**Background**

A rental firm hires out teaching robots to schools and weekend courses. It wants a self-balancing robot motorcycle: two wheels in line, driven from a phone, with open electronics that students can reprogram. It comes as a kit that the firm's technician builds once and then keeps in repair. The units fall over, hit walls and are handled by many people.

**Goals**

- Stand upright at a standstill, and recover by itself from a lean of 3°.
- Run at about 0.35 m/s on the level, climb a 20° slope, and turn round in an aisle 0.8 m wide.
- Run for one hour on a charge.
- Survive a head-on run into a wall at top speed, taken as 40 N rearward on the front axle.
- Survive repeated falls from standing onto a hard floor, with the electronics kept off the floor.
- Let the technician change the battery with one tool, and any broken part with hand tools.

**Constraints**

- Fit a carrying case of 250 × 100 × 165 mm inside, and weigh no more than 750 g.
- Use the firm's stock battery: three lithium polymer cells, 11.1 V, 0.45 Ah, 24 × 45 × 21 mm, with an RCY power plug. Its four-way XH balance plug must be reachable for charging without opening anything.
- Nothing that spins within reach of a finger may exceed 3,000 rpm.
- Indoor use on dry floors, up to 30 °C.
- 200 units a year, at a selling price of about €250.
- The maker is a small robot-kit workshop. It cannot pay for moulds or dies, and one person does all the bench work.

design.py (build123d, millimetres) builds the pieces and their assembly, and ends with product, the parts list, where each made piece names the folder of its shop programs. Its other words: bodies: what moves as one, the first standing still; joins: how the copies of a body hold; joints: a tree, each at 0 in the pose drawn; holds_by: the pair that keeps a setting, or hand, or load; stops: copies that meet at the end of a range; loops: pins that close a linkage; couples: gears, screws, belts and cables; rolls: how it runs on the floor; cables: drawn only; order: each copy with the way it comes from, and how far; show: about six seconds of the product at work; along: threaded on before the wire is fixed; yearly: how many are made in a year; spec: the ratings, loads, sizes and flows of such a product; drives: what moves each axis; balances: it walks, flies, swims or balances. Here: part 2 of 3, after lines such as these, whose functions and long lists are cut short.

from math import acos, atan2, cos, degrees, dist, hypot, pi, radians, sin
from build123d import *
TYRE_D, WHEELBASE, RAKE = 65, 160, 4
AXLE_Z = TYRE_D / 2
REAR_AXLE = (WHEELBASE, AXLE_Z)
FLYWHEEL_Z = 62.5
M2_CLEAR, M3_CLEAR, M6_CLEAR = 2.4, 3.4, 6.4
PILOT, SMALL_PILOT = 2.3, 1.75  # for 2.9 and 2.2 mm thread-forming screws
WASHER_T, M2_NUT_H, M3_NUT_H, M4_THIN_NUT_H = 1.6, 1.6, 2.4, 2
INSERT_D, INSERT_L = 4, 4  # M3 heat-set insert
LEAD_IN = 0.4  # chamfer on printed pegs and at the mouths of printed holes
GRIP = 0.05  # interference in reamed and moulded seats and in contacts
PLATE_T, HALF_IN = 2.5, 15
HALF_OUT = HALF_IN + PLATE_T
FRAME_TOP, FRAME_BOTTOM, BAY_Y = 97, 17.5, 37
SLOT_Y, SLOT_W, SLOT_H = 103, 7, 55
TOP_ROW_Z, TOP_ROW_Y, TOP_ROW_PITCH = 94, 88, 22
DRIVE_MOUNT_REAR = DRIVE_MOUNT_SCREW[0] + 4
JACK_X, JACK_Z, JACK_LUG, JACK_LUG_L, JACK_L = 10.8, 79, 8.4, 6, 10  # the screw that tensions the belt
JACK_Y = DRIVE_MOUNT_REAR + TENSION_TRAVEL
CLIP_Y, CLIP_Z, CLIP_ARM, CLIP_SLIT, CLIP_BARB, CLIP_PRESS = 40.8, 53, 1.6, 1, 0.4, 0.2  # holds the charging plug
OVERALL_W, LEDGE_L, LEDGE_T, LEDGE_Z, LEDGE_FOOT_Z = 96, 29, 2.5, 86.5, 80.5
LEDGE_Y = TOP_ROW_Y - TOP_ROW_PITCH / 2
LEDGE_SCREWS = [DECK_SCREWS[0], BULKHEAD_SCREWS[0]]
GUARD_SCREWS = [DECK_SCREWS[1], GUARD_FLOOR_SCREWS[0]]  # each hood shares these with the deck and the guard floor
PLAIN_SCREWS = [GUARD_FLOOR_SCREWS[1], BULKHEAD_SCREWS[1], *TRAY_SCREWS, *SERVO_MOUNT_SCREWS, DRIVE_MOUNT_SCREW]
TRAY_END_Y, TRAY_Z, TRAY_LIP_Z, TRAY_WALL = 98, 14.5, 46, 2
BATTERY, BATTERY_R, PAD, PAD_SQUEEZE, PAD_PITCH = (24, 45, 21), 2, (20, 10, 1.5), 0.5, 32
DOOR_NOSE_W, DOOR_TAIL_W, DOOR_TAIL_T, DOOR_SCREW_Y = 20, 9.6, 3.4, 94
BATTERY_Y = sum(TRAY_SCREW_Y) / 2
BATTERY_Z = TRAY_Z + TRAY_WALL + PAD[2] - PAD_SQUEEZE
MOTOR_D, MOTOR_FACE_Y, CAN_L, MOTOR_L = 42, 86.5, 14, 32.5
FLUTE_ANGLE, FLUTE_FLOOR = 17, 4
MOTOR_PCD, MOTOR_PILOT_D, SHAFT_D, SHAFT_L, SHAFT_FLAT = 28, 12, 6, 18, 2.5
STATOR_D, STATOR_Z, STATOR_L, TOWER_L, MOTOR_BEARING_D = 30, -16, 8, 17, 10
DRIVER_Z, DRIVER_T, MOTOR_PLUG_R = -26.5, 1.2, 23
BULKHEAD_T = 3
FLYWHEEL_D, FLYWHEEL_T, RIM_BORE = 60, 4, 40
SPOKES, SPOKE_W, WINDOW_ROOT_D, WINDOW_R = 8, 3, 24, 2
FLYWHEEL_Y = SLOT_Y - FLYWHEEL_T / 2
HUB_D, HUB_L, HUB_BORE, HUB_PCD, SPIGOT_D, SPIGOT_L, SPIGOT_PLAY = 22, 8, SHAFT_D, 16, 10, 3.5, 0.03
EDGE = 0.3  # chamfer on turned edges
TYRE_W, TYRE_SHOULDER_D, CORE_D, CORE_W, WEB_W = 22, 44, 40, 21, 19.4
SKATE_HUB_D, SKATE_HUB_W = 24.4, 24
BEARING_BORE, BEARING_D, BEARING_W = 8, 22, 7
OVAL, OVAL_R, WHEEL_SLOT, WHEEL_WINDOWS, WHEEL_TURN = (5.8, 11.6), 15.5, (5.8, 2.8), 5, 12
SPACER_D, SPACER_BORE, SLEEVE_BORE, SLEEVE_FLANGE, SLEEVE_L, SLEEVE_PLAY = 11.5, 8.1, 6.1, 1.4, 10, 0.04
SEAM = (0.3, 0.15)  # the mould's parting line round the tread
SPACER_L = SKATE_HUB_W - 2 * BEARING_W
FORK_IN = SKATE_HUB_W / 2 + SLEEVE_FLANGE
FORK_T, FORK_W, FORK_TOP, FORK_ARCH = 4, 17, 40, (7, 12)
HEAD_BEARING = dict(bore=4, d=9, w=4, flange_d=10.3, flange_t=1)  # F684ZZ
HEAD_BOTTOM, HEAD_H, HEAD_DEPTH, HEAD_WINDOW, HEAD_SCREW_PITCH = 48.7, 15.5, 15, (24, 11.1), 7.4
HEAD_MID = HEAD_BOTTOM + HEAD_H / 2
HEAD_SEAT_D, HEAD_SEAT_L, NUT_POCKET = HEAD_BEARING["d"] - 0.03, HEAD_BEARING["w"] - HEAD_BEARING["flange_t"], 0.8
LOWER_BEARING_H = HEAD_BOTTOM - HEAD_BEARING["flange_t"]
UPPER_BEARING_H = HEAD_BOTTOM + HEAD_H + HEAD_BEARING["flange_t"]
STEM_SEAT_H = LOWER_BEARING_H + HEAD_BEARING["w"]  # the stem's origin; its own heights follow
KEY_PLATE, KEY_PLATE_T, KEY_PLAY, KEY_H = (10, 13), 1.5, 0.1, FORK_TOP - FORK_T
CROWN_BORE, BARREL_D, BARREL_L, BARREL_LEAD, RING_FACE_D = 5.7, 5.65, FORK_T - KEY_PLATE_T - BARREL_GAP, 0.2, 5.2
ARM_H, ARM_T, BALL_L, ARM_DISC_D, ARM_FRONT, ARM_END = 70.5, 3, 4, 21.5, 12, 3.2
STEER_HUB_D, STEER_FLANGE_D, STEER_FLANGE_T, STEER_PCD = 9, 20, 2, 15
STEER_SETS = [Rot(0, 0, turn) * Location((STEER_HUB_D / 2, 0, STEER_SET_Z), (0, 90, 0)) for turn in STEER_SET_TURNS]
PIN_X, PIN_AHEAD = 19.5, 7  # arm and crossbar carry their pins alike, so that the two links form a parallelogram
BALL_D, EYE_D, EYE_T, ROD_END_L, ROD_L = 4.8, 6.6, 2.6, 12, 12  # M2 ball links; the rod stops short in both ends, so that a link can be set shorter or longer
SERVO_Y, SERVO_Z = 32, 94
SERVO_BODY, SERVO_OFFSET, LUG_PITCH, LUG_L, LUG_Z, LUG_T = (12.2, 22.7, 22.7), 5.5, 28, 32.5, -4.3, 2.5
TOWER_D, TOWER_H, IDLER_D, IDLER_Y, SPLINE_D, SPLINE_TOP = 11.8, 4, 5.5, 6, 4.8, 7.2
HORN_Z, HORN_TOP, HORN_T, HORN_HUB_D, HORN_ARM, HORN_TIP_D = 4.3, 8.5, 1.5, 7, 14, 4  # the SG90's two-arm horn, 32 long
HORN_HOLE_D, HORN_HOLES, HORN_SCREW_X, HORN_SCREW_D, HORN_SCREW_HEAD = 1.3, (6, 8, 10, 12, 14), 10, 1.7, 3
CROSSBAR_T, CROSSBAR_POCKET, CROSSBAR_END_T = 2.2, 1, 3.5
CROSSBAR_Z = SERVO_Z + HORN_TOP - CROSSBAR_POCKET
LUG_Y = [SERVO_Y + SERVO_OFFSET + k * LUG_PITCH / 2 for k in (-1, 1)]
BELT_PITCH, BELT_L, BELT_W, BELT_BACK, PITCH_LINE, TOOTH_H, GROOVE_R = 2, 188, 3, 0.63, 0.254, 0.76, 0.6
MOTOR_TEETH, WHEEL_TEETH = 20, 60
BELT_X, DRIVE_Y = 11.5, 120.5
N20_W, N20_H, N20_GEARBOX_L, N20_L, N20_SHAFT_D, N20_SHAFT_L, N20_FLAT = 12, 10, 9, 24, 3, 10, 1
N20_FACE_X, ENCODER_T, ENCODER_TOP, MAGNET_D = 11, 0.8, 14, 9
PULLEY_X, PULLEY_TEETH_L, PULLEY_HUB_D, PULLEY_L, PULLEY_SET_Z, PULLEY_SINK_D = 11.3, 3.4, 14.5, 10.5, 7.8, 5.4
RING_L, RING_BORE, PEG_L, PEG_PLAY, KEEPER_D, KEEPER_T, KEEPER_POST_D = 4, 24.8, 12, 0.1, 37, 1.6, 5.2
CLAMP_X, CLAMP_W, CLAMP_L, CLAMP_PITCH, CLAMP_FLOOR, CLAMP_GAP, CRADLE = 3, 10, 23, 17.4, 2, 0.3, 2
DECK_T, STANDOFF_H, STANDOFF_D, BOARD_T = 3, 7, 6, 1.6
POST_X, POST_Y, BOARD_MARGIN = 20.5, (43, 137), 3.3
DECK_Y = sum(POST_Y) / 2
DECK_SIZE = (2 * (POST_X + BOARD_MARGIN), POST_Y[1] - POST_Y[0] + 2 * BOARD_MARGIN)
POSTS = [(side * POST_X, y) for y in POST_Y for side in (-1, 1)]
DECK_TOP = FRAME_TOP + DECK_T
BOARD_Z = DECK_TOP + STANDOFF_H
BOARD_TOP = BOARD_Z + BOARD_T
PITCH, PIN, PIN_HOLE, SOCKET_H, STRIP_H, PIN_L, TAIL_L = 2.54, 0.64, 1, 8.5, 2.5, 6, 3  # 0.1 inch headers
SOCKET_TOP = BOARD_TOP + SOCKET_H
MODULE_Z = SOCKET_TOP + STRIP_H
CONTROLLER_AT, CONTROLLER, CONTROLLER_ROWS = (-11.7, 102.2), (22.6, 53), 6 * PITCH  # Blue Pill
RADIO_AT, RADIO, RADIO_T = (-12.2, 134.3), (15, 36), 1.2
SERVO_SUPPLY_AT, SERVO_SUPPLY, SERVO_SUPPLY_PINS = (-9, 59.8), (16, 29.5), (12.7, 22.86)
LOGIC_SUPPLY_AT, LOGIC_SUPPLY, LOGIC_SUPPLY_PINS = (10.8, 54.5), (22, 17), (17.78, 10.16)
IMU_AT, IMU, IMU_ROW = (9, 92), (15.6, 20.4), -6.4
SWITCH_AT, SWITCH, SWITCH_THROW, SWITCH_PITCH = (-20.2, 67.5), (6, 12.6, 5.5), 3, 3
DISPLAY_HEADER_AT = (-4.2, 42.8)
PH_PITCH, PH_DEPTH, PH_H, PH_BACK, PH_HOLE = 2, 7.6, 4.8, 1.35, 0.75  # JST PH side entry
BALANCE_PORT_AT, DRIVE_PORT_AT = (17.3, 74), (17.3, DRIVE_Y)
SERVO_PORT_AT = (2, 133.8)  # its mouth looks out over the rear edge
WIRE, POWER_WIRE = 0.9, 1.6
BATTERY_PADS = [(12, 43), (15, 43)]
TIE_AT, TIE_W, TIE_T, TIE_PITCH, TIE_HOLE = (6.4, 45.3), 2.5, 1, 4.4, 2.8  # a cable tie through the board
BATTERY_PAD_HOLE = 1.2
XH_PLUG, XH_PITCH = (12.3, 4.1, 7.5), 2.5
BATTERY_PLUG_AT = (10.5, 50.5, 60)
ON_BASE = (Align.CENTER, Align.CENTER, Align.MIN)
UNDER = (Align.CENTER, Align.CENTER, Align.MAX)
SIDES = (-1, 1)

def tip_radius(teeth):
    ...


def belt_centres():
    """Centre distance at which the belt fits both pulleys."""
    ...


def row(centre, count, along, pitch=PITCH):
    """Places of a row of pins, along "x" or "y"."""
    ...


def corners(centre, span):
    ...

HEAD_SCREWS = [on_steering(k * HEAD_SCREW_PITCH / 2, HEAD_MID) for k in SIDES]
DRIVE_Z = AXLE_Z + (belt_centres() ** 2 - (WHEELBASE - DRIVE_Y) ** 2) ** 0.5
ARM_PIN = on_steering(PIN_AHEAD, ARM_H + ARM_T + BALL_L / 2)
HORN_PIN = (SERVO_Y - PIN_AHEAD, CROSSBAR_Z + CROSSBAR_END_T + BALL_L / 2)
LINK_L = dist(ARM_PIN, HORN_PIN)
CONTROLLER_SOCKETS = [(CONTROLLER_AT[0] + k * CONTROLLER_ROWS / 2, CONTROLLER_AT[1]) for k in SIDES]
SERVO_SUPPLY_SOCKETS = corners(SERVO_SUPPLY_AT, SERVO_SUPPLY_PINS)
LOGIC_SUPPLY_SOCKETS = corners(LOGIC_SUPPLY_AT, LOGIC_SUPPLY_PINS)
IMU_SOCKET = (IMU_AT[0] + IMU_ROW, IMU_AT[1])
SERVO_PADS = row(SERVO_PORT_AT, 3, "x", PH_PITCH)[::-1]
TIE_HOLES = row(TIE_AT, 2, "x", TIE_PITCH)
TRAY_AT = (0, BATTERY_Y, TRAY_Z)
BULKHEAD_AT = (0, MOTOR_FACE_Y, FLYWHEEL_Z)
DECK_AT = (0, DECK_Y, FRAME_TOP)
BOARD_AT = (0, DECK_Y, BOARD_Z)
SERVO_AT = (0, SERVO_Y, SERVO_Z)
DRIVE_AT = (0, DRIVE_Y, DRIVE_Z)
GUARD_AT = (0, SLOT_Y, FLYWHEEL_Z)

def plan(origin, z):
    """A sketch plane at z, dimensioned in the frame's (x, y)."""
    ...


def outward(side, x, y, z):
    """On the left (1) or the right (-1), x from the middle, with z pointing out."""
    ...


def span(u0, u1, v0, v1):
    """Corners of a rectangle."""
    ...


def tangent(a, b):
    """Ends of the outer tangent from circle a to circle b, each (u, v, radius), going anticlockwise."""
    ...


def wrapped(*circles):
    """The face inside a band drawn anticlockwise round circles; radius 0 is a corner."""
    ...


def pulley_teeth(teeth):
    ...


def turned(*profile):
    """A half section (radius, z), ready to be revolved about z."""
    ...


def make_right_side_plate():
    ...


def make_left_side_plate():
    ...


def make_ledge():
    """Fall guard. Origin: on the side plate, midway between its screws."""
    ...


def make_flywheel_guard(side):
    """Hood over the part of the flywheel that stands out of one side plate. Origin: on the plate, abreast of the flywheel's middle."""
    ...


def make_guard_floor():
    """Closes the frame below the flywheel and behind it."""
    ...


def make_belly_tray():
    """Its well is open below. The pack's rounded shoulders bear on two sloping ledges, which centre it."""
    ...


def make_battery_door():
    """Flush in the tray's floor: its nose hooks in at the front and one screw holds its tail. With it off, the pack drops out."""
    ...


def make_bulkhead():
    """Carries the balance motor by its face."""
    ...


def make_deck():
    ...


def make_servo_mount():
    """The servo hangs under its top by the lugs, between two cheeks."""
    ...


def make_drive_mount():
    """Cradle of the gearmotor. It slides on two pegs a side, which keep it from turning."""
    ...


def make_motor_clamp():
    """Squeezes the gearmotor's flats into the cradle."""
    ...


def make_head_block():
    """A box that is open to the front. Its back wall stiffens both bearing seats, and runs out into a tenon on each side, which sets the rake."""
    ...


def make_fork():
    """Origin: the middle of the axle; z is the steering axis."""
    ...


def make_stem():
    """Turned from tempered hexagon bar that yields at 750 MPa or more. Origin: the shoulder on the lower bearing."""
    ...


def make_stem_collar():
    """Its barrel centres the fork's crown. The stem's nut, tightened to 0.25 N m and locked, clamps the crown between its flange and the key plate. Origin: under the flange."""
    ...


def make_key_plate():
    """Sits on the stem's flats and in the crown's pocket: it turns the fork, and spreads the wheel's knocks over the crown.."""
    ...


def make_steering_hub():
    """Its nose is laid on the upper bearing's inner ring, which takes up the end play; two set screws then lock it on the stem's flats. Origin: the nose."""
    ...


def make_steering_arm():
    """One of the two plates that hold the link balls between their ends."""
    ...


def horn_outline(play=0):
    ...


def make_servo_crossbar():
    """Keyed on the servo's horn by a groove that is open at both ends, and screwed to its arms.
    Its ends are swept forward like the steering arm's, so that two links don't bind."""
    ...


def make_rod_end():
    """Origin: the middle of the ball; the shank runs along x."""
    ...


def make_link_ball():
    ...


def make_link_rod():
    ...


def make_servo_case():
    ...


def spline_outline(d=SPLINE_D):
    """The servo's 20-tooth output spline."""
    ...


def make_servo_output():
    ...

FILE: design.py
def make_servo_horn():
    with BuildPart() as horn:
        with BuildSketch(Plane.XY.offset(HORN_TOP)):
            add(horn_outline())
        extrude(amount=-HORN_T)
        with Locations((0, 0, HORN_Z)):
            Cylinder(HORN_HUB_D / 2 - 0.05, HORN_TOP - HORN_Z, align=ON_BASE)
        extrude(spline_outline(SPLINE_D - GRIP), SPLINE_TOP, dir=(0, 0, 1), mode=Mode.SUBTRACT)
        Hole(M2_CLEAR / 2)
        with Locations(*[(side * x, 0) for side in SIDES for x in HORN_HOLES]):
            Hole(HORN_HOLE_D / 2)
    return horn.part


# ---- Wheels
def make_tyre():
    with BuildPart() as tyre:
        with BuildSketch(Plane.XZ):
            with BuildLine():
                tread = EllipticalCenterArc((TYRE_SHOULDER_D / 2, 0), (TYRE_D - TYRE_SHOULDER_D) / 2, TYRE_W / 2, start_angle=-90, arc_size=180)
                Polyline(tread @ 1, (CORE_D / 2, CORE_W / 2), (CORE_D / 2, -CORE_W / 2), tread @ 0)
            make_face()
            with Locations((TYRE_D / 2, 0)):
                Rectangle(2 * SEAM[1], SEAM[0], mode=Mode.SUBTRACT)
        revolve(axis=Axis.Z)
    return tyre.part


def make_wheel_core():
    seat, face = (BEARING_D - GRIP) / 2, SKATE_HUB_W / 2
    half = [(seat - 2, SPACER_L / 2), (seat, SPACER_L / 2), (seat, face - EDGE), (seat + EDGE, face), (SKATE_HUB_D / 2 - 0.2, face),
            (SKATE_HUB_D / 2, WEB_W / 2), (CORE_D / 2 - 1.3, WEB_W / 2), (CORE_D / 2 - 1, CORE_W / 2), (CORE_D / 2, CORE_W / 2)]
    with BuildPart() as core:
        revolve(turned(*[(r, -z) for r, z in half], *half[::-1]), Axis.Z)
        with BuildSketch():
            with PolarLocations(OVAL_R, WHEEL_WINDOWS):
                Ellipse(OVAL[0] / 2, OVAL[1] / 2)
            with PolarLocations(OVAL_R, WHEEL_WINDOWS, 180 / WHEEL_WINDOWS):
                SlotOverall(*WHEEL_SLOT)
        extrude(amount=CORE_W, both=True, mode=Mode.SUBTRACT)
    return core.part


def make_bearing_spacer():
    """Takes the axle's clamping load between the inner rings."""
    with BuildPart() as spacer:
        Cylinder(SPACER_D / 2, SPACER_L)
        chamfer(spacer.edges().filter_by(GeomType.CIRCLE), EDGE)
        Hole(SPACER_BORE / 2)
    return spacer.part


def make_axle_sleeve():
    """Adapts a 608 bearing's 8 mm bore to the M6 axle. Origin: on its shoulder."""
    r, flange, bore = (BEARING_BORE - SLEEVE_PLAY) / 2, SPACER_D / 2, SLEEVE_BORE / 2
    with BuildPart() as sleeve:
        revolve(turned((bore + EDGE, -SLEEVE_L), (r - EDGE, -SLEEVE_L), (r, EDGE - SLEEVE_L), (r, 0), (flange, 0), (flange, SLEEVE_FLANGE - EDGE),
                       (flange - EDGE, SLEEVE_FLANGE), (bore + LEAD_IN, SLEEVE_FLANGE), (bore, SLEEVE_FLANGE - LEAD_IN), (bore, EDGE - SLEEVE_L)), Axis.Z)
    return sleeve.part


# ---- Rear drive
def make_wheel_pulley():
    """Pegged into the oval windows of the rear wheel's core, and screwed to the keeper beyond. Origin: the face that lies on the core's rim."""
    r, flange = tip_radius(WHEEL_TEETH), BELT_X - CORE_W / 2 - 0.1
    with BuildPart() as pulley:
        extrude(pulley_teeth(WHEEL_TEETH), RING_L, dir=(0, 0, 1))
        revolve(turned((0, 0), (r + 0.8, 0), (r + 0.8, 0.4), (r, flange), (0, flange)), Axis.Z)
        Hole(RING_BORE / 2)
        with BuildSketch():
            with PolarLocations(OVAL_R, WHEEL_WINDOWS):
                Ellipse(OVAL[0] / 2 - PEG_PLAY, OVAL[1] / 2 - PEG_PLAY)
        extrude(amount=-PEG_L)
        chamfer(pulley.edges().group_by(Axis.Z)[0], 0.5)
        with BuildSketch(Plane.XY.offset(-PEG_L)):
            with PolarLocations(OVAL_R, WHEEL_WINDOWS):
                Circle(SMALL_PILOT / 2)
        extrude(amount=8, mode=Mode.SUBTRACT)
    return pulley.part


def make_pulley_keeper():
    """Lies on the far side of the core's web; its posts meet the pulley's pegs, so that the screws clamp through solid."""
    with BuildPart() as keeper:
        Cylinder(KEEPER_D / 2, KEEPER_T, align=UNDER)
        Hole(RING_BORE / 2)
        with PolarLocations(OVAL_R, WHEEL_WINDOWS):
            Cylinder(KEEPER_POST_D / 2, (WEB_W + CORE_W) / 2 - PEG_L, align=ON_BASE)
            Hole(M2_CLEAR / 2)
    return keeper.part


def make_motor_pulley():
    """Its hub is the belt's outer flange. Origin: the face toward the gearmotor."""
    with BuildPart() as pulley:
        extrude(pulley_teeth(MOTOR_TEETH), PULLEY_TEETH_L, dir=(0, 0, 1))
        with Locations((0, 0, PULLEY_TEETH_L)):
            Cylinder(PULLEY_HUB_D / 2, PULLEY_L - PULLEY_TEETH_L, align=ON_BASE)
        chamfer(pulley.edges().sort_by(Axis.Z)[-1], EDGE)
        with Locations(FLIP):  # for the N20's 3 mm shaft; the countersink clears its collar
            CounterSinkHole(N20_SHAFT_D / 2, PULLEY_SINK_D / 2, PULLEY_L, 90)
        with Locations(Location((PULLEY_HUB_D / 2, 0, PULLEY_SET_Z), (0, 90, 0))):  # M3 set screw, on the shaft's flat
            Hole(1.5, PULLEY_HUB_D / 2)
    return pulley.part


def make_belt():
    """Origin: the wheel pulley's axis; x points to the motor. The teeth that lie in the pulleys are left out."""
    wheel, motor = (0, 0, tip_radius(WHEEL_TEETH)), (belt_centres(), 0, tip_radius(MOTOR_TEETH))
    with BuildPart() as belt:
        with BuildSketch():
            add(wrapped(*[(u, v, r + BELT_BACK) for u, v, r in (wheel, motor)]))
            add(wrapped(wheel, motor), mode=Mode.SUBTRACT)
            (u0, v0), (u1, v1) = tangent(wheel, motor)
            run = hypot(u1 - u0, v1 - v0)
            with Locations(*[(u0 + (u1 - u0) * s / run, side * (v0 + (v1 - v0) * s / run)) for s in range(7, int(run) - 3, BELT_PITCH) for side in SIDES]):
                Circle(GROOVE_R - 0.05)
        extrude(amount=BELT_W)
    return belt.part


def make_gearmotor():
    """N20 standard: 12 x 10 section. Origin: the middle of its face; y is across the flats."""
    with BuildPart() as motor:
        with BuildSketch():
            Circle(N20_W / 2)
            Rectangle(N20_W, N20_H, mode=Mode.INTERSECT)
        extrude(amount=-N20_L)
        Box(N20_W, N20_H, N20_GEARBOX_L, align=UNDER)
        Cylinder(2, 0.7, align=ON_BASE)
        with Locations((0, 0, 0.7)):
            Hole(N20_SHAFT_D / 2 + 0.02, N20_GEARBOX_L - 1.3)
    return motor.part


def make_gearmotor_shaft():
    with BuildPart() as shaft:
        with Locations((0, 0, 2 - N20_GEARBOX_L)):
            Cylinder(N20_SHAFT_D / 2 - 0.01, N20_SHAFT_L + N20_GEARBOX_L - 2, align=ON_BASE)
        with Locations((N20_FLAT, 0, 2)):
            Box(2, 4, N20_SHAFT_L, align=(Align.MIN, Align.CENTER, Align.MIN), mode=Mode.SUBTRACT)
    return shaft.part


def make_gearmotor_encoder():
    """Hall board with its six-way plug, and the magnet disc behind it."""
    with BuildPart() as encoder:
        with BuildSketch(Plane.XY.offset(-N20_L)):
            Polygon(*span(-N20_W / 2, N20_W / 2, -N20_H / 2 - 1, ENCODER_TOP), align=None)
        extrude(amount=-ENCODER_T)
        with Locations((0, ENCODER_TOP - 3, -N20_L)):
            Box(10.5, 6, 3.6, align=ON_BASE)
        with Locations((0, 0, -N20_L - ENCODER_T)):
            Cylinder(0.5, 0.3, align=UNDER)
        with Locations((0, 0, -N20_L - ENCODER_T - 0.3)):
            Cylinder(MAGNET_D / 2, 1.5, align=UNDER)
    return encoder.part


# ---- Balance motor. Origin of its parts, except the cover screw and the bearing: the middle of the mounting face; the shaft points along z, the plug along y
def make_motor_can():
    r, seat = MOTOR_D / 2, MOTOR_BEARING_D / 2
    with BuildPart() as can:
        revolve(turned((seat, 2), (seat, -1), (seat - 1, -1), (seat - 1, 3 - TOWER_L), (seat, 3 - TOWER_L), (seat, -TOWER_L), (MOTOR_PILOT_D / 2, -TOWER_L), (MOTOR_PILOT_D / 2, -1),
                       (r - 1, -1), (r - 1, -CAN_L), (r, -CAN_L), (r, 0), (MOTOR_PILOT_D / 2, 0), (MOTOR_PILOT_D / 2, 2)), Axis.Z)
        fillet(can.edges().filter_by(GeomType.CIRCLE).filter_by_position(Axis.Z, -0.1, 0.1).sort_by(SortBy.RADIUS)[-1], 1)
        with PolarLocations(MOTOR_PCD / 2, 3, 90):  # tapped collars
            Cylinder(2.5, 4, align=UNDER)
            Hole(1.5, 4)
    return can.part


def make_motor_cover():
    r, step = MOTOR_D / 2, 2.5 - MOTOR_L
    with BuildPart() as cover:
        revolve(turned((0, -MOTOR_L), (r - 2.5, -MOTOR_L), (r - 1.5, 1 - MOTOR_L), (r - 1.5, step), (r - 0.2, step + 0.8), (r - 0.2, -CAN_L), (0, -CAN_L)), Axis.Z)
        with BuildSketch(Plane.XY.offset(-CAN_L)):
            Circle(r - 2.7)
        extrude(amount=CAN_L - MOTOR_L + 1.2, mode=Mode.SUBTRACT)
        with BuildSketch(Plane.XY.offset(-CAN_L - FLUTE_FLOOR)):  # three flutes for the cover screws
            with PolarLocations(r + 0.2, 3, FLUTE_ANGLE):
                Circle(2.4)
        extrude(amount=-MOTOR_L, mode=Mode.SUBTRACT)
        with Locations((0, r - 2, DRIVER_Z)):  # opening for the plug
            Box(13.6, 8, 3.5, align=UNDER, mode=Mode.SUBTRACT)
    return cover.part


def make_motor_cover_screw():
    with BuildPart() as head:
        Cylinder(1.3, 1.2, align=UNDER)
        fillet(head.edges().sort_by(Axis.Z)[0], 0.5)
    return head.part


def make_motor_stator():
    """Twelve wound teeth."""
    with BuildPart() as stator:
        with BuildSketch(Plane.XY.offset(STATOR_Z)):
            Circle(STATOR_D / 2)
            Circle(STATOR_D / 2 - 1.2, mode=Mode.SUBTRACT)
            with PolarLocations(STATOR_D / 2, 12, 15):
                Rectangle(4, 1.6, mode=Mode.SUBTRACT)
            with PolarLocations(STATOR_D / 2 - 4, 12):
                Rectangle(7, 2)
            Circle(MOTOR_PILOT_D / 2 + 2)
            Circle(MOTOR_PILOT_D / 2, mode=Mode.SUBTRACT)
        extrude(amount=STATOR_L)
        with Locations((0, 0, STATOR_Z + STATOR_L / 2)):
            with PolarLocations(STATOR_D / 2 - 4, 12):
                Box(4.6, 4.2, STATOR_L + 3)
    return stator.part


def make_motor_rotor():
    """Shaft, magnet cup and encoder disc."""
    r, magnets, floor, disc = SHAFT_D / 2 - 0.01, STATOR_D / 2 + 0.4, -TOWER_L - 2.5, 3 - MOTOR_L
    with BuildPart() as rotor:
        revolve(turned((0, disc - 0.8), (r, disc - 0.8), (r, disc - 0.5), (9, disc - 0.5), (9, disc), (r, disc), (r, floor - 1), (magnets + 2.3, floor - 1), (magnets + 2.3, STATOR_Z + STATOR_L + 1),
                       (magnets, STATOR_Z + STATOR_L + 1), (magnets, floor), (r, floor), (r, SHAFT_L - 0.5), (r - 0.5, SHAFT_L), (0, SHAFT_L)), Axis.Z)
        with Locations((SHAFT_FLAT, 0, 5)):
            Box(2, SHAFT_D, SHAFT_L, align=(Align.MIN, Align.CENTER, Align.MIN), mode=Mode.SUBTRACT)
    return rotor.part


def make_motor_bearing():
    """6 x 10 x 3."""
    with BuildPart() as bearing:
        Cylinder(MOTOR_BEARING_D / 2, 3, align=ON_BASE)
        Hole(SHAFT_D / 2 + 0.02)
    return bearing.part


def make_motor_driver():
    """Round driver board with three power chips, a controller and the eight-way plug."""
    with BuildPart() as driver:
        with BuildSketch(Plane.XY.offset(DRIVER_Z)):
            Circle(MOTOR_D / 2 - 2.7)
            Circle(SHAFT_D / 2 + 1, mode=Mode.SUBTRACT)
        extrude(amount=DRIVER_T)
        with Locations((0, 0, DRIVER_Z)):
            with PolarLocations(13, 4, 180, 180, endpoint=True):
                Box(5, 5, 1.5, align=UNDER)
        with Locations((0, MOTOR_PLUG_R - 4.5, DRIVER_Z)):
            Box(13.5, 9, 3.4, align=UNDER)
    return driver.part


def flywheel_windows():
    with BuildSketch(mode=Mode.PRIVATE) as windows:
        Circle(RIM_BORE / 2)
        Circle(WINDOW_ROOT_D / 2, mode=Mode.SUBTRACT)
        with PolarLocations(RIM_BORE / 2, SPOKES):
            Rectangle(RIM_BORE / 2, SPOKE_W, mode=Mode.SUBTRACT)
        fillet(windows.vertices(), WINDOW_R)
    return windows.sketch


def make_flywheel():
    with BuildPart() as wheel:
        Cylinder(FLYWHEEL_D / 2, FLYWHEEL_T, align=ON_BASE)
        extrude(flywheel_windows(), FLYWHEEL_T, dir=(0, 0, 1), mode=Mode.SUBTRACT)
        Hole(SPIGOT_D / 2)
        with PolarLocations(HUB_PCD / 2, 4, 45):
            Hole(M3_CLEAR / 2)
    return wheel.part


def make_flywheel_hub():
    """Origin: the face that the flywheel seats on."""
    r, spigot, bore = HUB_D / 2, (SPIGOT_D - SPIGOT_PLAY) / 2, HUB_BORE / 2
    with BuildPart() as hub:
        revolve(turned((bore + EDGE, -HUB_L), (r - EDGE, -HUB_L), (r, EDGE - HUB_L), (r, -EDGE), (r - EDGE, 0), (spigot, 0), (spigot, SPIGOT_L - EDGE),
                       (spigot - EDGE, SPIGOT_L), (bore, SPIGOT_L), (bore, EDGE - HUB_L)), Axis.Z)
        with PolarLocations(HUB_PCD / 2, 4, 45):  # M3
            Hole(1.5, HUB_L)
        with Locations(Location((r, 0, -HUB_L / 2), (0, 90, 0))):  # M3 set screw, on the shaft's flat
            Hole(1.5, r)
    return hub.part


# ---- Battery
def make_battery():
    with BuildPart() as pack:
        Box(*BATTERY, align=ON_BASE)
        fillet(pack.edges().filter_by(Axis.Y), BATTERY_R)
    return pack.part


def make_battery_pad():
    """Foam on the door, at its free thickness."""
    with BuildPart() as pad:
        Box(*PAD, align=ON_BASE)
    return pad.part


def make_battery_plug():
    """JST RCY, on the pack's leads. Origin: the face at which it mates."""
    with BuildPart() as plug:
        Box(6.4, 3.6, 7, align=UNDER)
        Box(5, 2.2, 5, align=ON_BASE)
    return plug.part


def make_battery_socket():
    with BuildPart() as socket:
        Box(6.4, 3.6, 9, align=ON_BASE)
        Box(5, 2.2, 5, align=ON_BASE, mode=Mode.SUBTRACT)
    return socket.part


def make_charging_plug():
    """JST XH, four ways. It is clipped in the left plate, mouth outward, 5 proud. Origin: its mouth."""
    with BuildPart() as plug:
        Box(*XH_PLUG, align=ON_BASE)
        with GridLocations(XH_PITCH, 0, 4, 1):
            Box(1.2, 1.2, 3, align=ON_BASE, mode=Mode.SUBTRACT)
    return plug.part


# ---- Carrier board, its sockets and its modules
def board_holes():
    """Drill size and places, in the frame's (x, y)."""
    pins = [p for at in CONTROLLER_SOCKETS for p in row(at, 20, "y")] + [p for at in SERVO_SUPPLY_SOCKETS + LOGIC_SUPPLY_SOCKETS for p in row(at, 2, "y")]
    pins += row(IMU_SOCKET, 8, "y") + row(RADIO_AT, 4, "x") + row(DISPLAY_HEADER_AT, 4, "x") + row(SWITCH_AT, 3, "y", SWITCH_PITCH)
    ports = row(BALANCE_PORT_AT, 8, "y", PH_PITCH) + row(DRIVE_PORT_AT, 6, "y", PH_PITCH) + SERVO_PADS
    return [(3.2, POSTS), (TIE_HOLE, TIE_HOLES), (PIN_HOLE, pins), (BATTERY_PAD_HOLE, BATTERY_PADS), (PH_HOLE, ports)]


def make_carrier_board():
    with BuildPart() as board:
        with BuildSketch(plan(BOARD_AT, BOARD_Z)):
            with Locations((0, DECK_Y)):
                RectangleRounded(*DECK_SIZE, BOARD_MARGIN)
            for d, places in board_holes():
                with Locations(*places):
                    Circle(d / 2, mode=Mode.SUBTRACT)
        extrude(amount=BOARD_T)
    return board.part


def make_board_spacer():
    """Tapped M3: it holds its screw in the deck, so that the board can be lifted off and put back from above."""
    with BuildPart() as spacer:
        Cylinder(STANDOFF_D / 2, STANDOFF_H, align=ON_BASE)
        Hole(1.5)
    return spacer.part


def make_cable_tie():
    """Holds both battery leads against the board's underside, and takes their pull off the solder. z = 0 lies on the board."""
    inside = (TIE_PITCH - TIE_T, BOARD_T + POWER_WIRE)
    with BuildPart() as tie:
        with BuildSketch(Plane.XZ):
            with Locations((0, -inside[1] / 2)):
                RectangleRounded(*[size + 2 * TIE_T for size in inside], TIE_T)
                Rectangle(*inside, mode=Mode.SUBTRACT)
        extrude(amount=TIE_W / 2, both=True)
        with Locations((1, 0)):
            Box(4.2, 4.2, 3.4, align=ON_BASE)
    return tie.part


def make_socket(ways):
    """Its row runs along y; z = 0 lies on the board."""
    with BuildPart() as socket:
        Box(PITCH, ways * PITCH, SOCKET_H, align=ON_BASE)
        with GridLocations(0, PITCH, 1, ways):
            Box(PIN, PIN, TAIL_L, align=UNDER)
        with Locations((0, 0, SOCKET_H)):
            with GridLocations(0, PITCH, 1, ways):
                Box(PIN - GRIP, PIN - GRIP, PIN_L + 0.5, align=UNDER, mode=Mode.SUBTRACT)
    return socket.part


def strip_outline(ways):
    """The beaded body of a pin strip."""
    with BuildSketch(mode=Mode.PRIVATE) as face:
        Rectangle(PITCH, ways * PITCH)
        with GridLocations(PITCH, PITCH, 2, ways + 1):
            Rectangle(0.5, 0.5, 45, mode=Mode.SUBTRACT)
    return face.sketch


def make_pin_strip(ways):
    """z = 0 lies on its socket; the module lies on top."""
    with BuildPart() as strip:
        extrude(strip_outline(ways), STRIP_H, dir=(0, 0, 1))
        with Locations((0, 0, -PIN_L)):
            with GridLocations(0, PITCH, 1, ways):
                Box(PIN, PIN, PIN_L + STRIP_H + BOARD_T + 0.9, align=ON_BASE)
    return strip.part


def make_header_body():
    with BuildPart() as body:
        extrude(strip_outline(4), STRIP_H, dir=(0, 0, 1))
        with GridLocations(0, PITCH, 1, 4):
            Box(PIN - GRIP, PIN - GRIP, STRIP_H, align=ON_BASE, mode=Mode.SUBTRACT)
    return body.part


def make_header_pin():
    with BuildPart() as pin:
        with Locations((0, 0, -TAIL_L)):
            Box(PIN, PIN, TAIL_L + STRIP_H + PIN_L, align=ON_BASE)
    return pin.part


def make_debug_pin():
    """One pin of the angled programming header, bent up from the board."""
    with BuildPart() as pin:
        Box(PIN, PIN, STRIP_H + 1.2, align=ON_BASE)
        with Locations(Location((0, 0, STRIP_H + 0.9), (48, 0, 0))):
            Box(PIN, PIN, 6.5, align=ON_BASE)
    return pin.part


def module_board(size, pins, small_parts):
    """A module's board with the holes of its pins and its small parts, each (x, y, width, length, height). z = 0 is its underside."""
    with BuildPart() as module:
        Box(*size, BOARD_T, align=ON_BASE)
        with Locations(*pins):
            Box(PIN, PIN, BOARD_T, align=ON_BASE, mode=Mode.SUBTRACT)
        for x, y, *box in small_parts:
            with Locations((x, y, BOARD_T)):
                Box(*box, align=ON_BASE)
    return module.part


def make_controller():
    return module_board(CONTROLLER, [p for k in SIDES for p in row((k * CONTROLLER_ROWS / 2, 0), 20, "y")],
                        [(-3.5, -18, 1.6, 2, 0.8), (3.5, -18, 1.6, 2, 0.8), (0, -15.5, 8, 2.6, 2.4)])


def make_servo_supply():
    return module_board(SERVO_SUPPLY, [p for at in corners((0, 0), SERVO_SUPPLY_PINS) for p in row(at, 2, "y")],
                        [(-3.5, y, 3.2, 1.6, 1.6) for y in (6, 9, 12)] + [(3, 9, 3, 5, 1.2)])


def make_logic_supply():
    return module_board(LOGIC_SUPPLY, [p for at in corners((0, 0), LOGIC_SUPPLY_PINS) for p in row(at, 2, "y")],
                        [(4.5, -5, 3.5, 3.5, 1.8), (-4, 5, 4.3, 2.6, 2)])


def make_motion_sensor():
    return module_board(IMU, row((IMU_ROW, 0), 8, "y"), [(2, 7, 3, 1.6, 1.1)])


def make_block(size, radius=0.0):
    """A chip, choke, crystal or plug shell of a module."""
    with BuildPart() as block:
        Box(*size, align=ON_BASE)
        if radius:
            fillet(block.edges().filter_by(Axis.Z), radius)
    return block.part


def make_usb_socket():
    """Micro-B; its mouth faces +y."""
    with BuildPart() as socket:
        Box(7.5, 5.6, 2.6, align=ON_BASE)
        with Locations((0, 0.6, 0.3)):
            Box(6.9, 5, 2, align=ON_BASE, mode=Mode.SUBTRACT)
    return socket.part


def make_boot_jumpers():
    """Two jumpers on a 2 x 3 header."""
    with BuildPart() as jumpers:
        Box(2 * PITCH, 3 * PITCH, STRIP_H, align=ON_BASE)
        with Locations((0, PITCH / 2, STRIP_H)):
            with GridLocations(PITCH, 0, 2, 1):
                Box(PITCH - 0.2, 2 * PITCH, PIN_L, align=ON_BASE)
        with Locations((0, -PITCH, STRIP_H)):
            with GridLocations(PITCH, 0, 2, 1):
                Box(PIN, PIN, PIN_L - 0.3, align=ON_BASE)
    return jumpers.part


def make_radio():
    """Stands upright behind its header. Origin: the foot of its front face."""
    with BuildPart() as radio:
        Box(RADIO[0], RADIO_T, RADIO[1], align=(Align.CENTER, Align.MIN, Align.MIN))
        with BuildSketch(Plane.XZ):  # the radio's own castellated board
            Polygon(*span(-6.5, 6.5, 9, RADIO[1]), align=None)
            with Locations((0, 20)):
                with GridLocations(13, 1.5, 2, 13):
                    Rectangle(1, 0.7, mode=Mode.SUBTRACT)
        extrude(amount=0.8)
        with Locations(*[(x, 0, 6) for x in (-4, 0, 4)]):
            Box(2.4, 1.1, 1.5, align=(Align.CENTER, Align.MAX, Align.CENTER))
        with BuildSketch(Plane.XZ.offset(0.8)):  # five solder pads, and the small parts round the chip
            with Locations(*row((0, 10.5), 5, "x")):
                Circle(0.9)
            with Locations((-3, 13.5), (-1, 14.5), (1, 17.5), (3.5, 18.5), (-3.5, 24.5), (-2, 27.5), (1.5, 27.5)):
                Rectangle(1.2, 0.7)
        extrude(amount=0.4)
    return radio.part


def make_radio_antenna():
    """Meander on the radio's top end."""
    with BuildPart() as antenna:
        with BuildSketch():
            Rectangle(12.6, 6)
            with Locations(*row((-1.5, 2), 4, "x", 2)):
                Rectangle(0.4, 3, mode=Mode.SUBTRACT)
        extrude(amount=0.2)
    return antenna.part


def make_radio_header():
    with BuildPart() as header:
        extrude(strip_outline(4), STRIP_H, dir=(0, 0, 1))
        with GridLocations(0, PITCH, 1, 4):
            Box(PIN, PIN, PIN_L, align=UNDER)
    return header.part


def make_switch_case():
    """Side-acting slide switch; its slider looks to -x."""
    with BuildPart() as case:
        Box(*SWITCH, align=ON_BASE)
        with Locations((-0.4, 0, 0.7)):
            Box(SWITCH[0], SWITCH[1] - 1, SWITCH[2] - 1.4, align=ON_BASE, mode=Mode.SUBTRACT)
        with GridLocations(0, SWITCH_PITCH, 1, 3):
            Box(PIN, PIN, TAIL_L, align=UNDER)
    return case.part


def make_switch_slider():
    with BuildPart() as slider:
        with Locations((-0.1, 0, 0.73)):
            Box(SWITCH[0] - 0.7, SWITCH[1] - 1 - SWITCH_THROW, SWITCH[2] - 1.46, align=ON_BASE)
        with Locations((-SWITCH[0] / 2, 0, SWITCH[2] / 2)):
            Box(5, 3, 3)
    return slider.part


def make_ph_socket(ways):
    """JST PH, side entry."""
    with BuildPart() as socket:
        with Locations((-PH_BACK, 0)):
            Box(PH_DEPTH, ways * PH_PITCH + 1.9, PH_H, align=(Align.MIN, Align.CENTER, Align.MIN))
        with Locations((1, 0, 0.6)):
            Box(PH_DEPTH, ways * PH_PITCH + 0.7, PH_H - 1.2, align=(Align.MIN, Align.CENTER, Align.MIN), mode=Mode.SUBTRACT)
        with Locations((1, 0, PH_H)):  # key slot
            Box(PH_DEPTH, 3, 1, align=(Align.MIN, Align.CENTER, Align.MAX), mode=Mode.SUBTRACT)
        with GridLocations(0, PH_PITCH, 1, ways):
            Box(0.5, 0.5, TAIL_L, align=UNDER)
    return socket.part


def make_ph_plug(ways):
    with BuildPart() as plug:
        with Locations((1, 0, 0.6)):
            Box(6.8, ways * PH_PITCH + 0.7 + GRIP, PH_H - 1.2, align=(Align.MIN, Align.CENTER, Align.MIN))
            Box(6.8, 2.8, PH_H - 0.6, align=(Align.MIN, Align.CENTER, Align.MIN))
    return plug.part


# ---- Standard parts
def make_pan_screw(d, length, head_d, head_h, point=False):
    """Cross-recessed pan head; with a point, it forms its own thread."""
    tip_r, tip_l = (0.1 * d, 0.8 * d) if point else (0.38 * d, 0.12 * d)
    with BuildPart() as screw:
        with BuildSketch(Plane.XZ):
            with BuildLine():
                Polyline((0.25 * head_d, head_h), (0, head_h), (0, -length), (tip_r, -length), (d / 2, tip_l - length), (d / 2, 0), (head_d / 2, 0), (head_d / 2, 0.42 * head_h))
                TangentArc((head_d / 2, 0.42 * head_h), (0.25 * head_d, head_h), tangent=(0, 1))
            make_face()
        revolve(axis=Axis.Z)
        for side in (Plane.XZ, Plane.YZ):
            with BuildSketch(side):
                Polygon((-0.3 * head_d, head_h), (-0.08 * head_d, 0.3 * head_h), (0.08 * head_d, 0.3 * head_h), (0.3 * head_d, head_h), align=None)
            extrude(amount=0.06 * head_d, both=True, mode=Mode.SUBTRACT)
    return screw.part


def make_button_screw(length):
    with BuildPart() as screw:
        with BuildSketch(Plane.XZ):
            with BuildLine():
                Polyline((1.3, 1.65), (0, 1.65), (0, -length), (1.15, -length), (1.5, 0.35 - length), (1.5, 0), (2.85, 0), (2.85, 0.35))
                RadiusArc((2.85, 0.35), (1.3, 1.65), -3)
            make_face()
        revolve(axis=Axis.Z)
        with BuildSketch(Plane.XY.offset(1.65)):
            RegularPolygon(1, 6, major_radius=False)
        extrude(amount=-1.1, mode=Mode.SUBTRACT)
    return screw.part


def make_countersunk_screw(d, length, head_d):
    """Origin: the middle of the head's top face."""
    with BuildPart() as screw:
        revolve(turned((0, -length), (0.4 * d, -length), (d / 2, 0.1 * d - length), (d / 2, (d - head_d) / 2), (head_d / 2, 0), (0, 0)), Axis.Z)
        with BuildSketch():
            RegularPolygon(d / 3, 6, major_radius=False)
        extrude(amount=-0.44 * d, mode=Mode.SUBTRACT)
    return screw.part


def hexagon(flats, height):
    with BuildPart(mode=Mode.PRIVATE) as prism:
        with BuildSketch():
            RegularPolygon(flats / 2, 6, major_radius=False)
        extrude(amount=height)
        r, rise = 0.6 * flats, 0.07 * flats
        revolve(turned((0, 0), (0.48 * flats, 0), (r, rise), (r, height - rise), (0.48 * flats, height), (0, height)), Axis.Z, mode=Mode.INTERSECT)
    return prism.part


def make_nut(d, flats, height):
    with BuildPart() as nut:
        add(hexagon(flats, height))
        Hole(d / 2)
    return nut.part


def make_hex_bolt(d, length, flats, head_h):
    with BuildPart() as bolt:
        Cylinder(d / 2, length, align=UNDER)
        chamfer(bolt.edges().sort_by(Axis.Z)[0], 0.1 * d)
        add(hexagon(flats, head_h))
    return bolt.part


def make_set_screw(length):
    with BuildPart() as screw:
        Cylinder(1.5, length, align=UNDER)
        chamfer(screw.edges().sort_by(Axis.Z)[0], 0.35)
        with BuildSketch():
            RegularPolygon(0.75, 6, major_radius=False)
        extrude(amount=-1.2, mode=Mode.SUBTRACT)
    return screw.part


def make_ring(bore, d, height):
    """A washer, or a bearing's inner ring."""
    with BuildPart() as ring:
        Cylinder(d / 2, height, align=ON_BASE)
        Hole(bore / 2)
    return ring.part


def make_insert():
    with BuildPart() as insert:
        Cylinder(INSERT_D / 2, INSERT_L, align=UNDER)
        Hole(1.5)
    return insert.part


def make_outer_ring(shield_bore, race_bore, d, w, flange_d=0, flange_t=0):
    """A bearing's outer ring with its two shields."""
    with BuildPart() as ring:
        Cylinder(d / 2, w, align=ON_BASE)
        if flange_d:
            Cylinder(flange_d / 2, flange_t, align=ON_BASE)
        with Locations(Location((0, 0, w)), Location((0, 0, 0), (180, 0, 0))):
            CounterBoreHole(shield_bore / 2, race_bore / 2, 0.3, w)
    return ring.part


# ---- Places
STEER = Location((0, 0, AXLE_Z), (-RAKE, 0, 0))
MOTOR = Plane(BULKHEAD_AT, x_dir=(-1, 0, 0), z_dir=(0, 1, 0)).location
FLYWHEEL = MOTOR * Pos(0, 0, FLYWHEEL_Y - MOTOR_FACE_Y)
GEARMOTOR = Plane((N20_FACE_X, DRIVE_Y, DRIVE_Z), x_dir=(0, 1, 0), z_dir=(1, 0, 0)).location
MOTOR_PULLEY = GEARMOTOR * Pos(0, 0, PULLEY_X - N20_FACE_X)
BELT = Plane((BELT_X, *REAR_AXLE), x_dir=(0, DRIVE_Y - WHEELBASE, DRIVE_Z - AXLE_Z), z_dir=(1, 0, 0)).location
WHEELS = [Plane((0, y, AXLE_Z), x_dir=(0, -cos(radians(WHEEL_TURN)), sin(radians(WHEEL_TURN))), z_dir=(1, 0, 0)).location for y in (0, WHEELBASE)]
AXLES = [(0, AXLE_Z), REAR_AXLE]
AXLE_CHEEKS = [FORK_IN + FORK_T, HALF_OUT]
RADIO_FACE = Plane((RADIO_AT[0], RADIO_AT[1] + PITCH / 2 - 0.8, SOCKET_TOP), x_dir=(1, 0, 0), z_dir=(0, -1, 0)).location
FLIP, ACROSS = Rot(180, 0, 0), Rot(0, 0, 90)


def on_stem(height, x=0, y=0):
    return STEER * Pos(x, y, height)


def on_module(at, x=0, y=0):
    return Pos(at[0] + x, at[1] + y, MODULE_Z + BOARD_T)


def link(side):
    """At the crossbar's ball, with x pointing to the arm's ball."""
    way = Vector(0, ARM_PIN[0] - HORN_PIN[0], ARM_PIN[1] - HORN_PIN[1])
    return Plane((side * PIN_X, *HORN_PIN), x_dir=way, z_dir=way.cross(Vector(1, 0, 0))).location


def around(radius, count, start=0):
    return [Rot(0, 0, start + k * 360 / count) * Pos(radius, 0) for k in range(count)]


if __name__ == "__main__":
    frame_screw, ledge_screw = make_pan_screw(2.9, 9.5, 5.5, 2.4, True), make_pan_screw(2.9, 13, 5.5, 2.4, True)
    clamp_screw, horn_screw = make_pan_screw(2.2, 16, 4.2, 1.8, True), make_pan_screw(2.2, 8, 4.2, 1.8, True)
    m3 = {length: make_pan_screw(3, length, 5.6, 2.4) for length in (6, 10)}
    board_screw, flywheel_screw = make_button_screw(14), make_button_screw(10)
    m2 = {length: make_pan_screw(2, length, 4, 1.6) for length in (8, 10, 12)}
    m2_nut, m3_nut, m6_nut = make_nut(2, 4, M2_NUT_H), make_nut(3, 5.5, M3_NUT_H), make_nut(6, 10, 5.2)
    axle, washer, long_set_screw = make_hex_bolt(6, 45, 10, 4), make_ring(6.4, 12, WASHER_T), make_set_screw(6)
    wheel_inner, wheel_outer = make_ring(BEARING_BORE, 12.5, BEARING_W), make_outer_ring(12.9, 19, BEARING_D, BEARING_W)
    head_inner = make_ring(HEAD_BEARING["bore"], RING_FACE_D, HEAD_BEARING["w"])
    head_outer = make_outer_ring(5.6, 7.5, *[HEAD_BEARING[k] for k in ("d", "w", "flange_d", "flange_t")])
    head_bearings = [on_stem(LOWER_BEARING_H), on_stem(UPPER_BEARING_H) * FLIP]
    ledge, arm, tyre, core = make_ledge(), make_steering_arm(), make_tyre(), make_wheel_core()
    spacer, sleeve, rod_end, ball, rod = make_bearing_spacer(), make_axle_sleeve(), make_rod_end(), make_link_ball(), make_link_rod()
    cover_screw, motor_bearing, standoff = make_motor_cover_screw(), make_motor_bearing(), make_board_spacer()
    long_socket, long_strip, short_socket, short_strip = make_socket(20), make_pin_strip(20), make_socket(2), make_pin_strip(2)
    header_body, header_pin, debug_pin = make_header_body(), make_header_pin(), make_debug_pin()
    battery_pad, steering_set_screw = make_battery_pad(), make_set_screw(3)
    insert, horn_arm_screw = make_insert(), make_countersunk_screw(HORN_SCREW_D, 6, HORN_SCREW_HEAD)
    debug_header = on_module(CONTROLLER_AT, 0, -22)

    assembly = Compound(children=[
        Location((-HALF_OUT, *REAR_AXLE)) * make_right_side_plate(),  # Right side plate-1
        Location((HALF_IN, *REAR_AXLE)) * make_left_side_plate(),  # Left side plate-1
        *[Location((side * HALF_OUT, LEDGE_Y, TOP_ROW_Z), (0, 0, 90 - side * 90)) * ledge for side in SIDES],  # Ledge
        Location(TRAY_AT) * make_belly_tray(),  # Belly tray-1
        Location(BULKHEAD_AT) * make_bulkhead(),  # Bulkhead-1
        Location((-HALF_OUT, SLOT_Y, FLYWHEEL_Z)) * make_flywheel_guard(-1),  # Right flywheel guard-1
        Location((HALF_OUT, SLOT_Y, FLYWHEEL_Z)) * make_flywheel_guard(1),  # Left flywheel guard-1
        Location(GUARD_AT) * make_guard_floor(),  # Guard floor-1
        Location(DECK_AT) * make_deck(),  # Deck-1
        Location(SERVO_AT) * make_servo_mount(),  # Servo mount-1

        Location(DRIVE_AT) * make_drive_mount(),  # Drive mount-1
        on_stem(HEAD_MID) * make_head_block(),  # Head block-1
        *[outward(side, HALF_OUT, *at) * frame_screw for side in SIDES for at in PLAIN_SCREWS],  # Frame screw
        *[outward(side, HALF_OUT + LEDGE_T, *at) * ledge_screw for side in SIDES for at in LEDGE_SCREWS],  # Ledge screw
        *[outward(side, HALF_OUT + LEDGE_T, *at) * ledge_screw for side in SIDES for at in GUARD_SCREWS],  # Guard screw
        *[outward(side, HALF_OUT, *at) * m3[10] for side in SIDES for at in HEAD_SCREWS],  # Head screw
        *[on_stem(HEAD_MID) * outward(side, HEAD_WINDOW[0] / 2 + NUT_POCKET - M3_NUT_H, -k * HEAD_SCREW_PITCH / 2, 0) * m3_nut for side in SIDES for k in SIDES],  # Head nut

        MOTOR * make_motor_can(),  # Balance motor can-1
        MOTOR * make_motor_cover(),  # Balance motor cover-1
        *[MOTOR * Pos(0, 0, -CAN_L - FLUTE_FLOOR) * at * cover_screw for at in around(MOTOR_D / 2 - 0.8, 3, FLUTE_ANGLE)],  # Balance motor cover screw
        MOTOR * make_motor_stator(),  # Balance motor stator-1
        MOTOR * make_motor_rotor(),  # Balance motor rotor-1
        *[MOTOR * Pos(0, 0, z) * motor_bearing for z in (-1, -TOWER_L)],  # Balance motor bearing
        MOTOR * make_motor_driver(),  # Balance motor driver-1
        *[MOTOR * Pos(0, 0, BULKHEAD_T) * at * m3[6] for at in around(MOTOR_PCD / 2, 3, 90)],  # Motor screw, nylon patch
        FLYWHEEL * make_flywheel_hub(),  # Flywheel hub-1
        FLYWHEEL * Location((SHAFT_FLAT + 6, 0, -HUB_L / 2), (0, 90, 0)) * long_set_screw,  # Flywheel set screw, thread lock-1
        FLYWHEEL * make_flywheel(),  # Flywheel-1
        *[FLYWHEEL * Pos(0, 0, FLYWHEEL_T) * at * flywheel_screw for at in around(HUB_PCD / 2, 4, 45)],  # Flywheel screw, thread lock

        *[at * tyre for at in WHEELS],  # Tyre
        *[at * core for at in WHEELS],  # Wheel core
        *[outward(side, SPACER_L / 2, *at) * wheel_inner for at in AXLES for side in SIDES],  # Wheel bearing inner ring
        *[outward(side, SPACER_L / 2, *at) * wheel_outer for at in AXLES for side in SIDES],  # Wheel bearing outer ring
        *[outward(1, 0, *at) * spacer for at in AXLES],  # Bearing spacer
        *[outward(side, SKATE_HUB_W / 2, *at) * sleeve for at in AXLES for side in SIDES],  # Axle sleeve
        *[outward(side, x, *at) * washer for at, x in zip(AXLES, AXLE_CHEEKS) for side in SIDES],  # Axle washer
        outward(1, AXLE_CHEEKS[0] + WASHER_T, *AXLES[0]) * washer,  # Axle washer-5
        *[outward(1, x + n * WASHER_T, *at) * axle for at, x, n in zip(AXLES, AXLE_CHEEKS, (2, 1))],  # Axle
        *[outward(-1, x + WASHER_T, *at) * ACROSS * m6_nut for at, x in zip(AXLES, AXLE_CHEEKS)],  # Axle nut, thread lock

        GEARMOTOR * make_gearmotor(),  # Gearmotor-1
        GEARMOTOR * make_gearmotor_shaft(),  # Gearmotor shaft-1
        GEARMOTOR * make_gearmotor_encoder(),  # Gearmotor encoder-1
        Location((CLAMP_X, DRIVE_Y, DRIVE_Z)) * make_motor_clamp(),  # Motor clamp-1
        *[Pos(*at, DRIVE_Z - N20_H / 2 - CLAMP_FLOOR) * FLIP * clamp_screw for at in row((CLAMP_X, DRIVE_Y), 2, "y", CLAMP_PITCH)],  # Clamp screw
        MOTOR_PULLEY * make_motor_pulley(),  # Motor pulley-1
        MOTOR_PULLEY * Location((N20_FLAT + 6, 0, PULLEY_SET_Z), (0, 90, 0)) * long_set_screw,  # Pulley set screw, thread lock-1
        WHEELS[1] * Pos(0, 0, CORE_W / 2) * make_wheel_pulley(),  # Wheel pulley-1
        WHEELS[1] * Pos(0, 0, -WEB_W / 2) * make_pulley_keeper(),  # Pulley keeper-1
        *[WHEELS[1] * Pos(0, 0, -WEB_W / 2 - KEEPER_T) * at * FLIP * clamp_screw for at in around(OVAL_R, WHEEL_WINDOWS)],  # Pulley screw
        BELT * make_belt(),  # Belt-1
        Location((JACK_X, JACK_Y, JACK_Z), (90, 0, 0)) * insert,  # Jack insert-1
        Location((JACK_X, DRIVE_MOUNT_REAR + JACK_L, JACK_Z), (-90, 0, 0)) * m3[JACK_L],  # Jack screw, nylon patch-1

        STEER * make_fork(),  # Fork-1
        on_stem(STEM_SEAT_H) * make_stem(),  # Stem-1
        on_stem(FORK_TOP) * make_stem_collar(),  # Stem collar-1
        on_stem(KEY_H) * make_key_plate(),  # Key plate-1
        on_stem(KEY_H - M4_THIN_NUT_H) * make_nut(4, 7, M4_THIN_NUT_H),  # Stem nut, thread lock-1
        *[at * head_inner for at in head_bearings],  # Head bearing inner ring
        *[at * head_outer for at in head_bearings],  # Head bearing outer ring
        on_stem(UPPER_BEARING_H) * make_steering_hub(),  # Steering hub-1
        *[on_stem(UPPER_BEARING_H) * at * steering_set_screw for at in STEER_SETS],  # Steering set screw, thread lock
        *[on_stem(h) * arm for h in (ARM_H, ARM_H + ARM_T + BALL_L)],  # Steering arm
        *[on_stem(ARM_H + ARM_T + STEER_FLANGE_T) * at * m2[8] for at in around(STEER_PCD / 2, 4)],  # Hub screw
        *[on_stem(ARM_H - M2_NUT_H) * at * ACROSS * m2_nut for at in around(STEER_PCD / 2, 4)],  # Hub nut, thread lock
        *[on_stem(ARM_H + 2 * ARM_T + BALL_L, side * PIN_X, -PIN_AHEAD) * m2[12] for side in SIDES],  # Arm screw
        *[on_stem(ARM_H - M2_NUT_H, side * PIN_X, -PIN_AHEAD) * m2_nut for side in SIDES],  # Arm nut, thread lock

        Location(SERVO_AT) * make_servo_case(),  # Servo case-1
        Location(SERVO_AT) * make_servo_output(),  # Servo output-1
        Location(SERVO_AT) * make_servo_horn(),  # Servo horn-1
        *[Pos(0, y, FRAME_TOP) * m2[12] for y in LUG_Y],  # Servo screw
        *[Pos(0, y, SERVO_Z + LUG_Z - LUG_T - M2_NUT_H) * m2_nut for y in LUG_Y],  # Servo nut
        Pos(0, SERVO_Y, CROSSBAR_Z) * make_servo_crossbar(),  # Servo crossbar-1
        Pos(0, SERVO_Y, CROSSBAR_Z + CROSSBAR_T) * horn_screw,  # Horn screw-1
        *[Pos(side * HORN_SCREW_X, SERVO_Y, CROSSBAR_Z + CROSSBAR_T) * horn_arm_screw for side in SIDES],  # Horn arm screw
        *[Pos(side * PIN_X, HORN_PIN[0], HORN_PIN[1] + BALL_L / 2) * m2[10] for side in SIDES],  # Crossbar screw
        *[Pos(side * PIN_X, HORN_PIN[0], CROSSBAR_Z - M2_NUT_H) * m2_nut for side in SIDES],  # Crossbar nut, thread lock
        *[at * ball for side in SIDES for at in (Pos(side * PIN_X, *HORN_PIN), on_stem(ARM_H + ARM_T + BALL_L / 2, side * PIN_X, -PIN_AHEAD))],  # Link ball
        *[link(side) * at * rod_end for side in SIDES for at in (Pos(), Location((LINK_L, 0, 0), (0, 0, 180)))],  # Rod end
        *[link(side) * Location(((LINK_L + ROD_L) / 2, 0, 0), (0, 90, 0)) * rod for side in SIDES],  # Link rod

        Pos(0, BATTERY_Y, BATTERY_Z) * make_battery(),  # Battery-1
        Location(TRAY_AT) * make_battery_door(),  # Battery door-1
        *[Pos(*at, TRAY_Z + TRAY_WALL) * battery_pad for at in row((0, BATTERY_Y), 2, "y", PAD_PITCH)],  # Battery pad
        Pos(0, DOOR_SCREW_Y, TRAY_Z + DOOR_TAIL_T) * FLIP * insert,  # Door insert-1
        Pos(0, DOOR_SCREW_Y, TRAY_Z) * FLIP * make_countersunk_screw(3, 8, 6.72),  # Door screw-1
        Location((HALF_IN + XH_PLUG[2], CLIP_Y, CLIP_Z), (0, -90, 0)) * make_charging_plug(),  # Charging plug-1
        Location(BATTERY_PLUG_AT) * make_battery_plug(),  # Battery plug-1
        Location(BATTERY_PLUG_AT) * make_battery_socket(),  # Battery socket-1

        Location(BOARD_AT) * make_carrier_board(),  # Carrier board-1
        *[Pos(*at, DECK_TOP) * standoff for at in POSTS],  # Board spacer
        *[Pos(*at, FRAME_TOP) * FLIP * board_screw for at in POSTS],  # Board screw
        *[Pos(*at, BOARD_TOP) * m3_nut for at in POSTS],  # Board nut
        *[Pos(*at, BOARD_TOP) * long_socket for at in CONTROLLER_SOCKETS],  # Controller socket
        *[Pos(*at, BOARD_TOP) * short_socket for at in SERVO_SUPPLY_SOCKETS + LOGIC_SUPPLY_SOCKETS],  # Supply socket
        Pos(*IMU_SOCKET, BOARD_TOP) * make_socket(8),  # Sensor socket-1
        Pos(*RADIO_AT, BOARD_TOP) * ACROSS * make_socket(4),  # Radio socket-1
        Pos(*DISPLAY_HEADER_AT, BOARD_TOP) * ACROSS * header_body,  # Display header-1
        *[Pos(*at, BOARD_TOP) * header_pin for at in row(DISPLAY_HEADER_AT, 4, "x")],  # Display header pin
        Pos(*SWITCH_AT, BOARD_TOP) * make_switch_case(),  # Power switch-1
        Pos(SWITCH_AT[0], SWITCH_AT[1] + SWITCH_THROW / 2, BOARD_TOP) * make_switch_slider(),  # Power switch slider-1
        Pos(*BALANCE_PORT_AT, BOARD_TOP) * make_ph_socket(8),  # Balance motor socket-1
        Pos(*BALANCE_PORT_AT, BOARD_TOP) * make_ph_plug(8),  # Balance motor plug-1
        Pos(*DRIVE_PORT_AT, BOARD_TOP) * make_ph_socket(6),  # Gearmotor socket-1
        Pos(*DRIVE_PORT_AT, BOARD_TOP) * make_ph_plug(6),  # Gearmotor plug-1
        Pos(*SERVO_PORT_AT, BOARD_TOP) * ACROSS * make_ph_socket(3),  # Servo socket-1
        Pos(*SERVO_PORT_AT, BOARD_TOP) * ACROSS * make_ph_plug(3),  # Servo plug-1
        Pos(*TIE_AT, BOARD_TOP) * make_cable_tie(),  # Cable tie-1

        Pos(*CONTROLLER_AT, MODULE_Z) * make_controller(),  # Controller-1
        *[Pos(*at, SOCKET_TOP) * long_strip for at in CONTROLLER_SOCKETS],  # Controller pin strip
        on_module(CONTROLLER_AT) * Rot(0, 0, 45) * make_block((7, 7, 1.4)),  # Controller chip-1
        on_module(CONTROLLER_AT, 0, -10) * make_block((11, 4.4, 3.5), 2),  # Controller crystal-1
        on_module(CONTROLLER_AT, 4.7, 10) * make_block((3.2, 6, 2.5), 0.5),  # Controller reset button-1
        on_module(CONTROLLER_AT, -0.5, 10.5) * make_boot_jumpers(),  # Controller jumpers-1
        on_module(CONTROLLER_AT, 0, 24.5) * make_usb_socket(),  # Controller USB socket-1
        debug_header * ACROSS * header_body,  # Controller debug header-1
        *[debug_header * Pos(*at) * debug_pin for at in row((0, 0), 4, "x")],  # Controller debug pin
        Pos(*SERVO_SUPPLY_AT, MODULE_Z) * make_servo_supply(),  # Servo supply-1
        *[Pos(*at, SOCKET_TOP) * short_strip for at in SERVO_SUPPLY_SOCKETS],  # Servo supply pin strip
        on_module(SERVO_SUPPLY_AT, -0.5, -9.5) * make_block((9, 9, 3.5), 1),  # Servo supply choke-1
        on_module(SERVO_SUPPLY_AT, -3, 0.5) * make_block((5, 6, 1.8)),  # Servo supply chip-1
        Pos(*LOGIC_SUPPLY_AT, MODULE_Z) * make_logic_supply(),  # Logic supply-1
        *[Pos(*at, SOCKET_TOP) * short_strip for at in LOGIC_SUPPLY_SOCKETS],  # Logic supply pin strip
        on_module(LOGIC_SUPPLY_AT, 3.8, 3.5) * make_block((6.6, 6.6, 2.8), 1),  # Logic supply choke-1
        on_module(LOGIC_SUPPLY_AT, -3.5, -3) * make_block((5, 4, 1.6)),  # Logic supply chip-1
        Pos(*IMU_AT, MODULE_Z) * make_motion_sensor(),  # Motion sensor-1
        Pos(*IMU_SOCKET, SOCKET_TOP) * make_pin_strip(8),  # Motion sensor pin strip-1
        on_module(IMU_AT, 2, -2) * make_block((4, 4, 0.9)),  # Motion sensor chip-1
        on_module(IMU_AT, -2.8, 2) * make_block((1.6, 3.2, 1.8)),  # Motion sensor capacitor-1
        Pos(RADIO_AT[0], RADIO_AT[1] + PITCH / 2, SOCKET_TOP) * make_radio(),  # Radio-1
        Pos(*RADIO_AT, SOCKET_TOP) * ACROSS * make_radio_header(),  # Radio header-1
        RADIO_FACE * Pos(0, RADIO[1] - 3.2) * make_radio_antenna(),  # Radio antenna-1
        RADIO_FACE * Pos(1.5, 22.5) * make_block((4, 4, 0.9)),  # Radio chip-1
        RADIO_FACE * Pos(-3, 19.5) * make_block((2.5, 3.2, 0.8)),  # Radio crystal-1
    ])


# ---- Harness
BEND, POWER_BEND = 3.2, 3 * POWER_WIRE
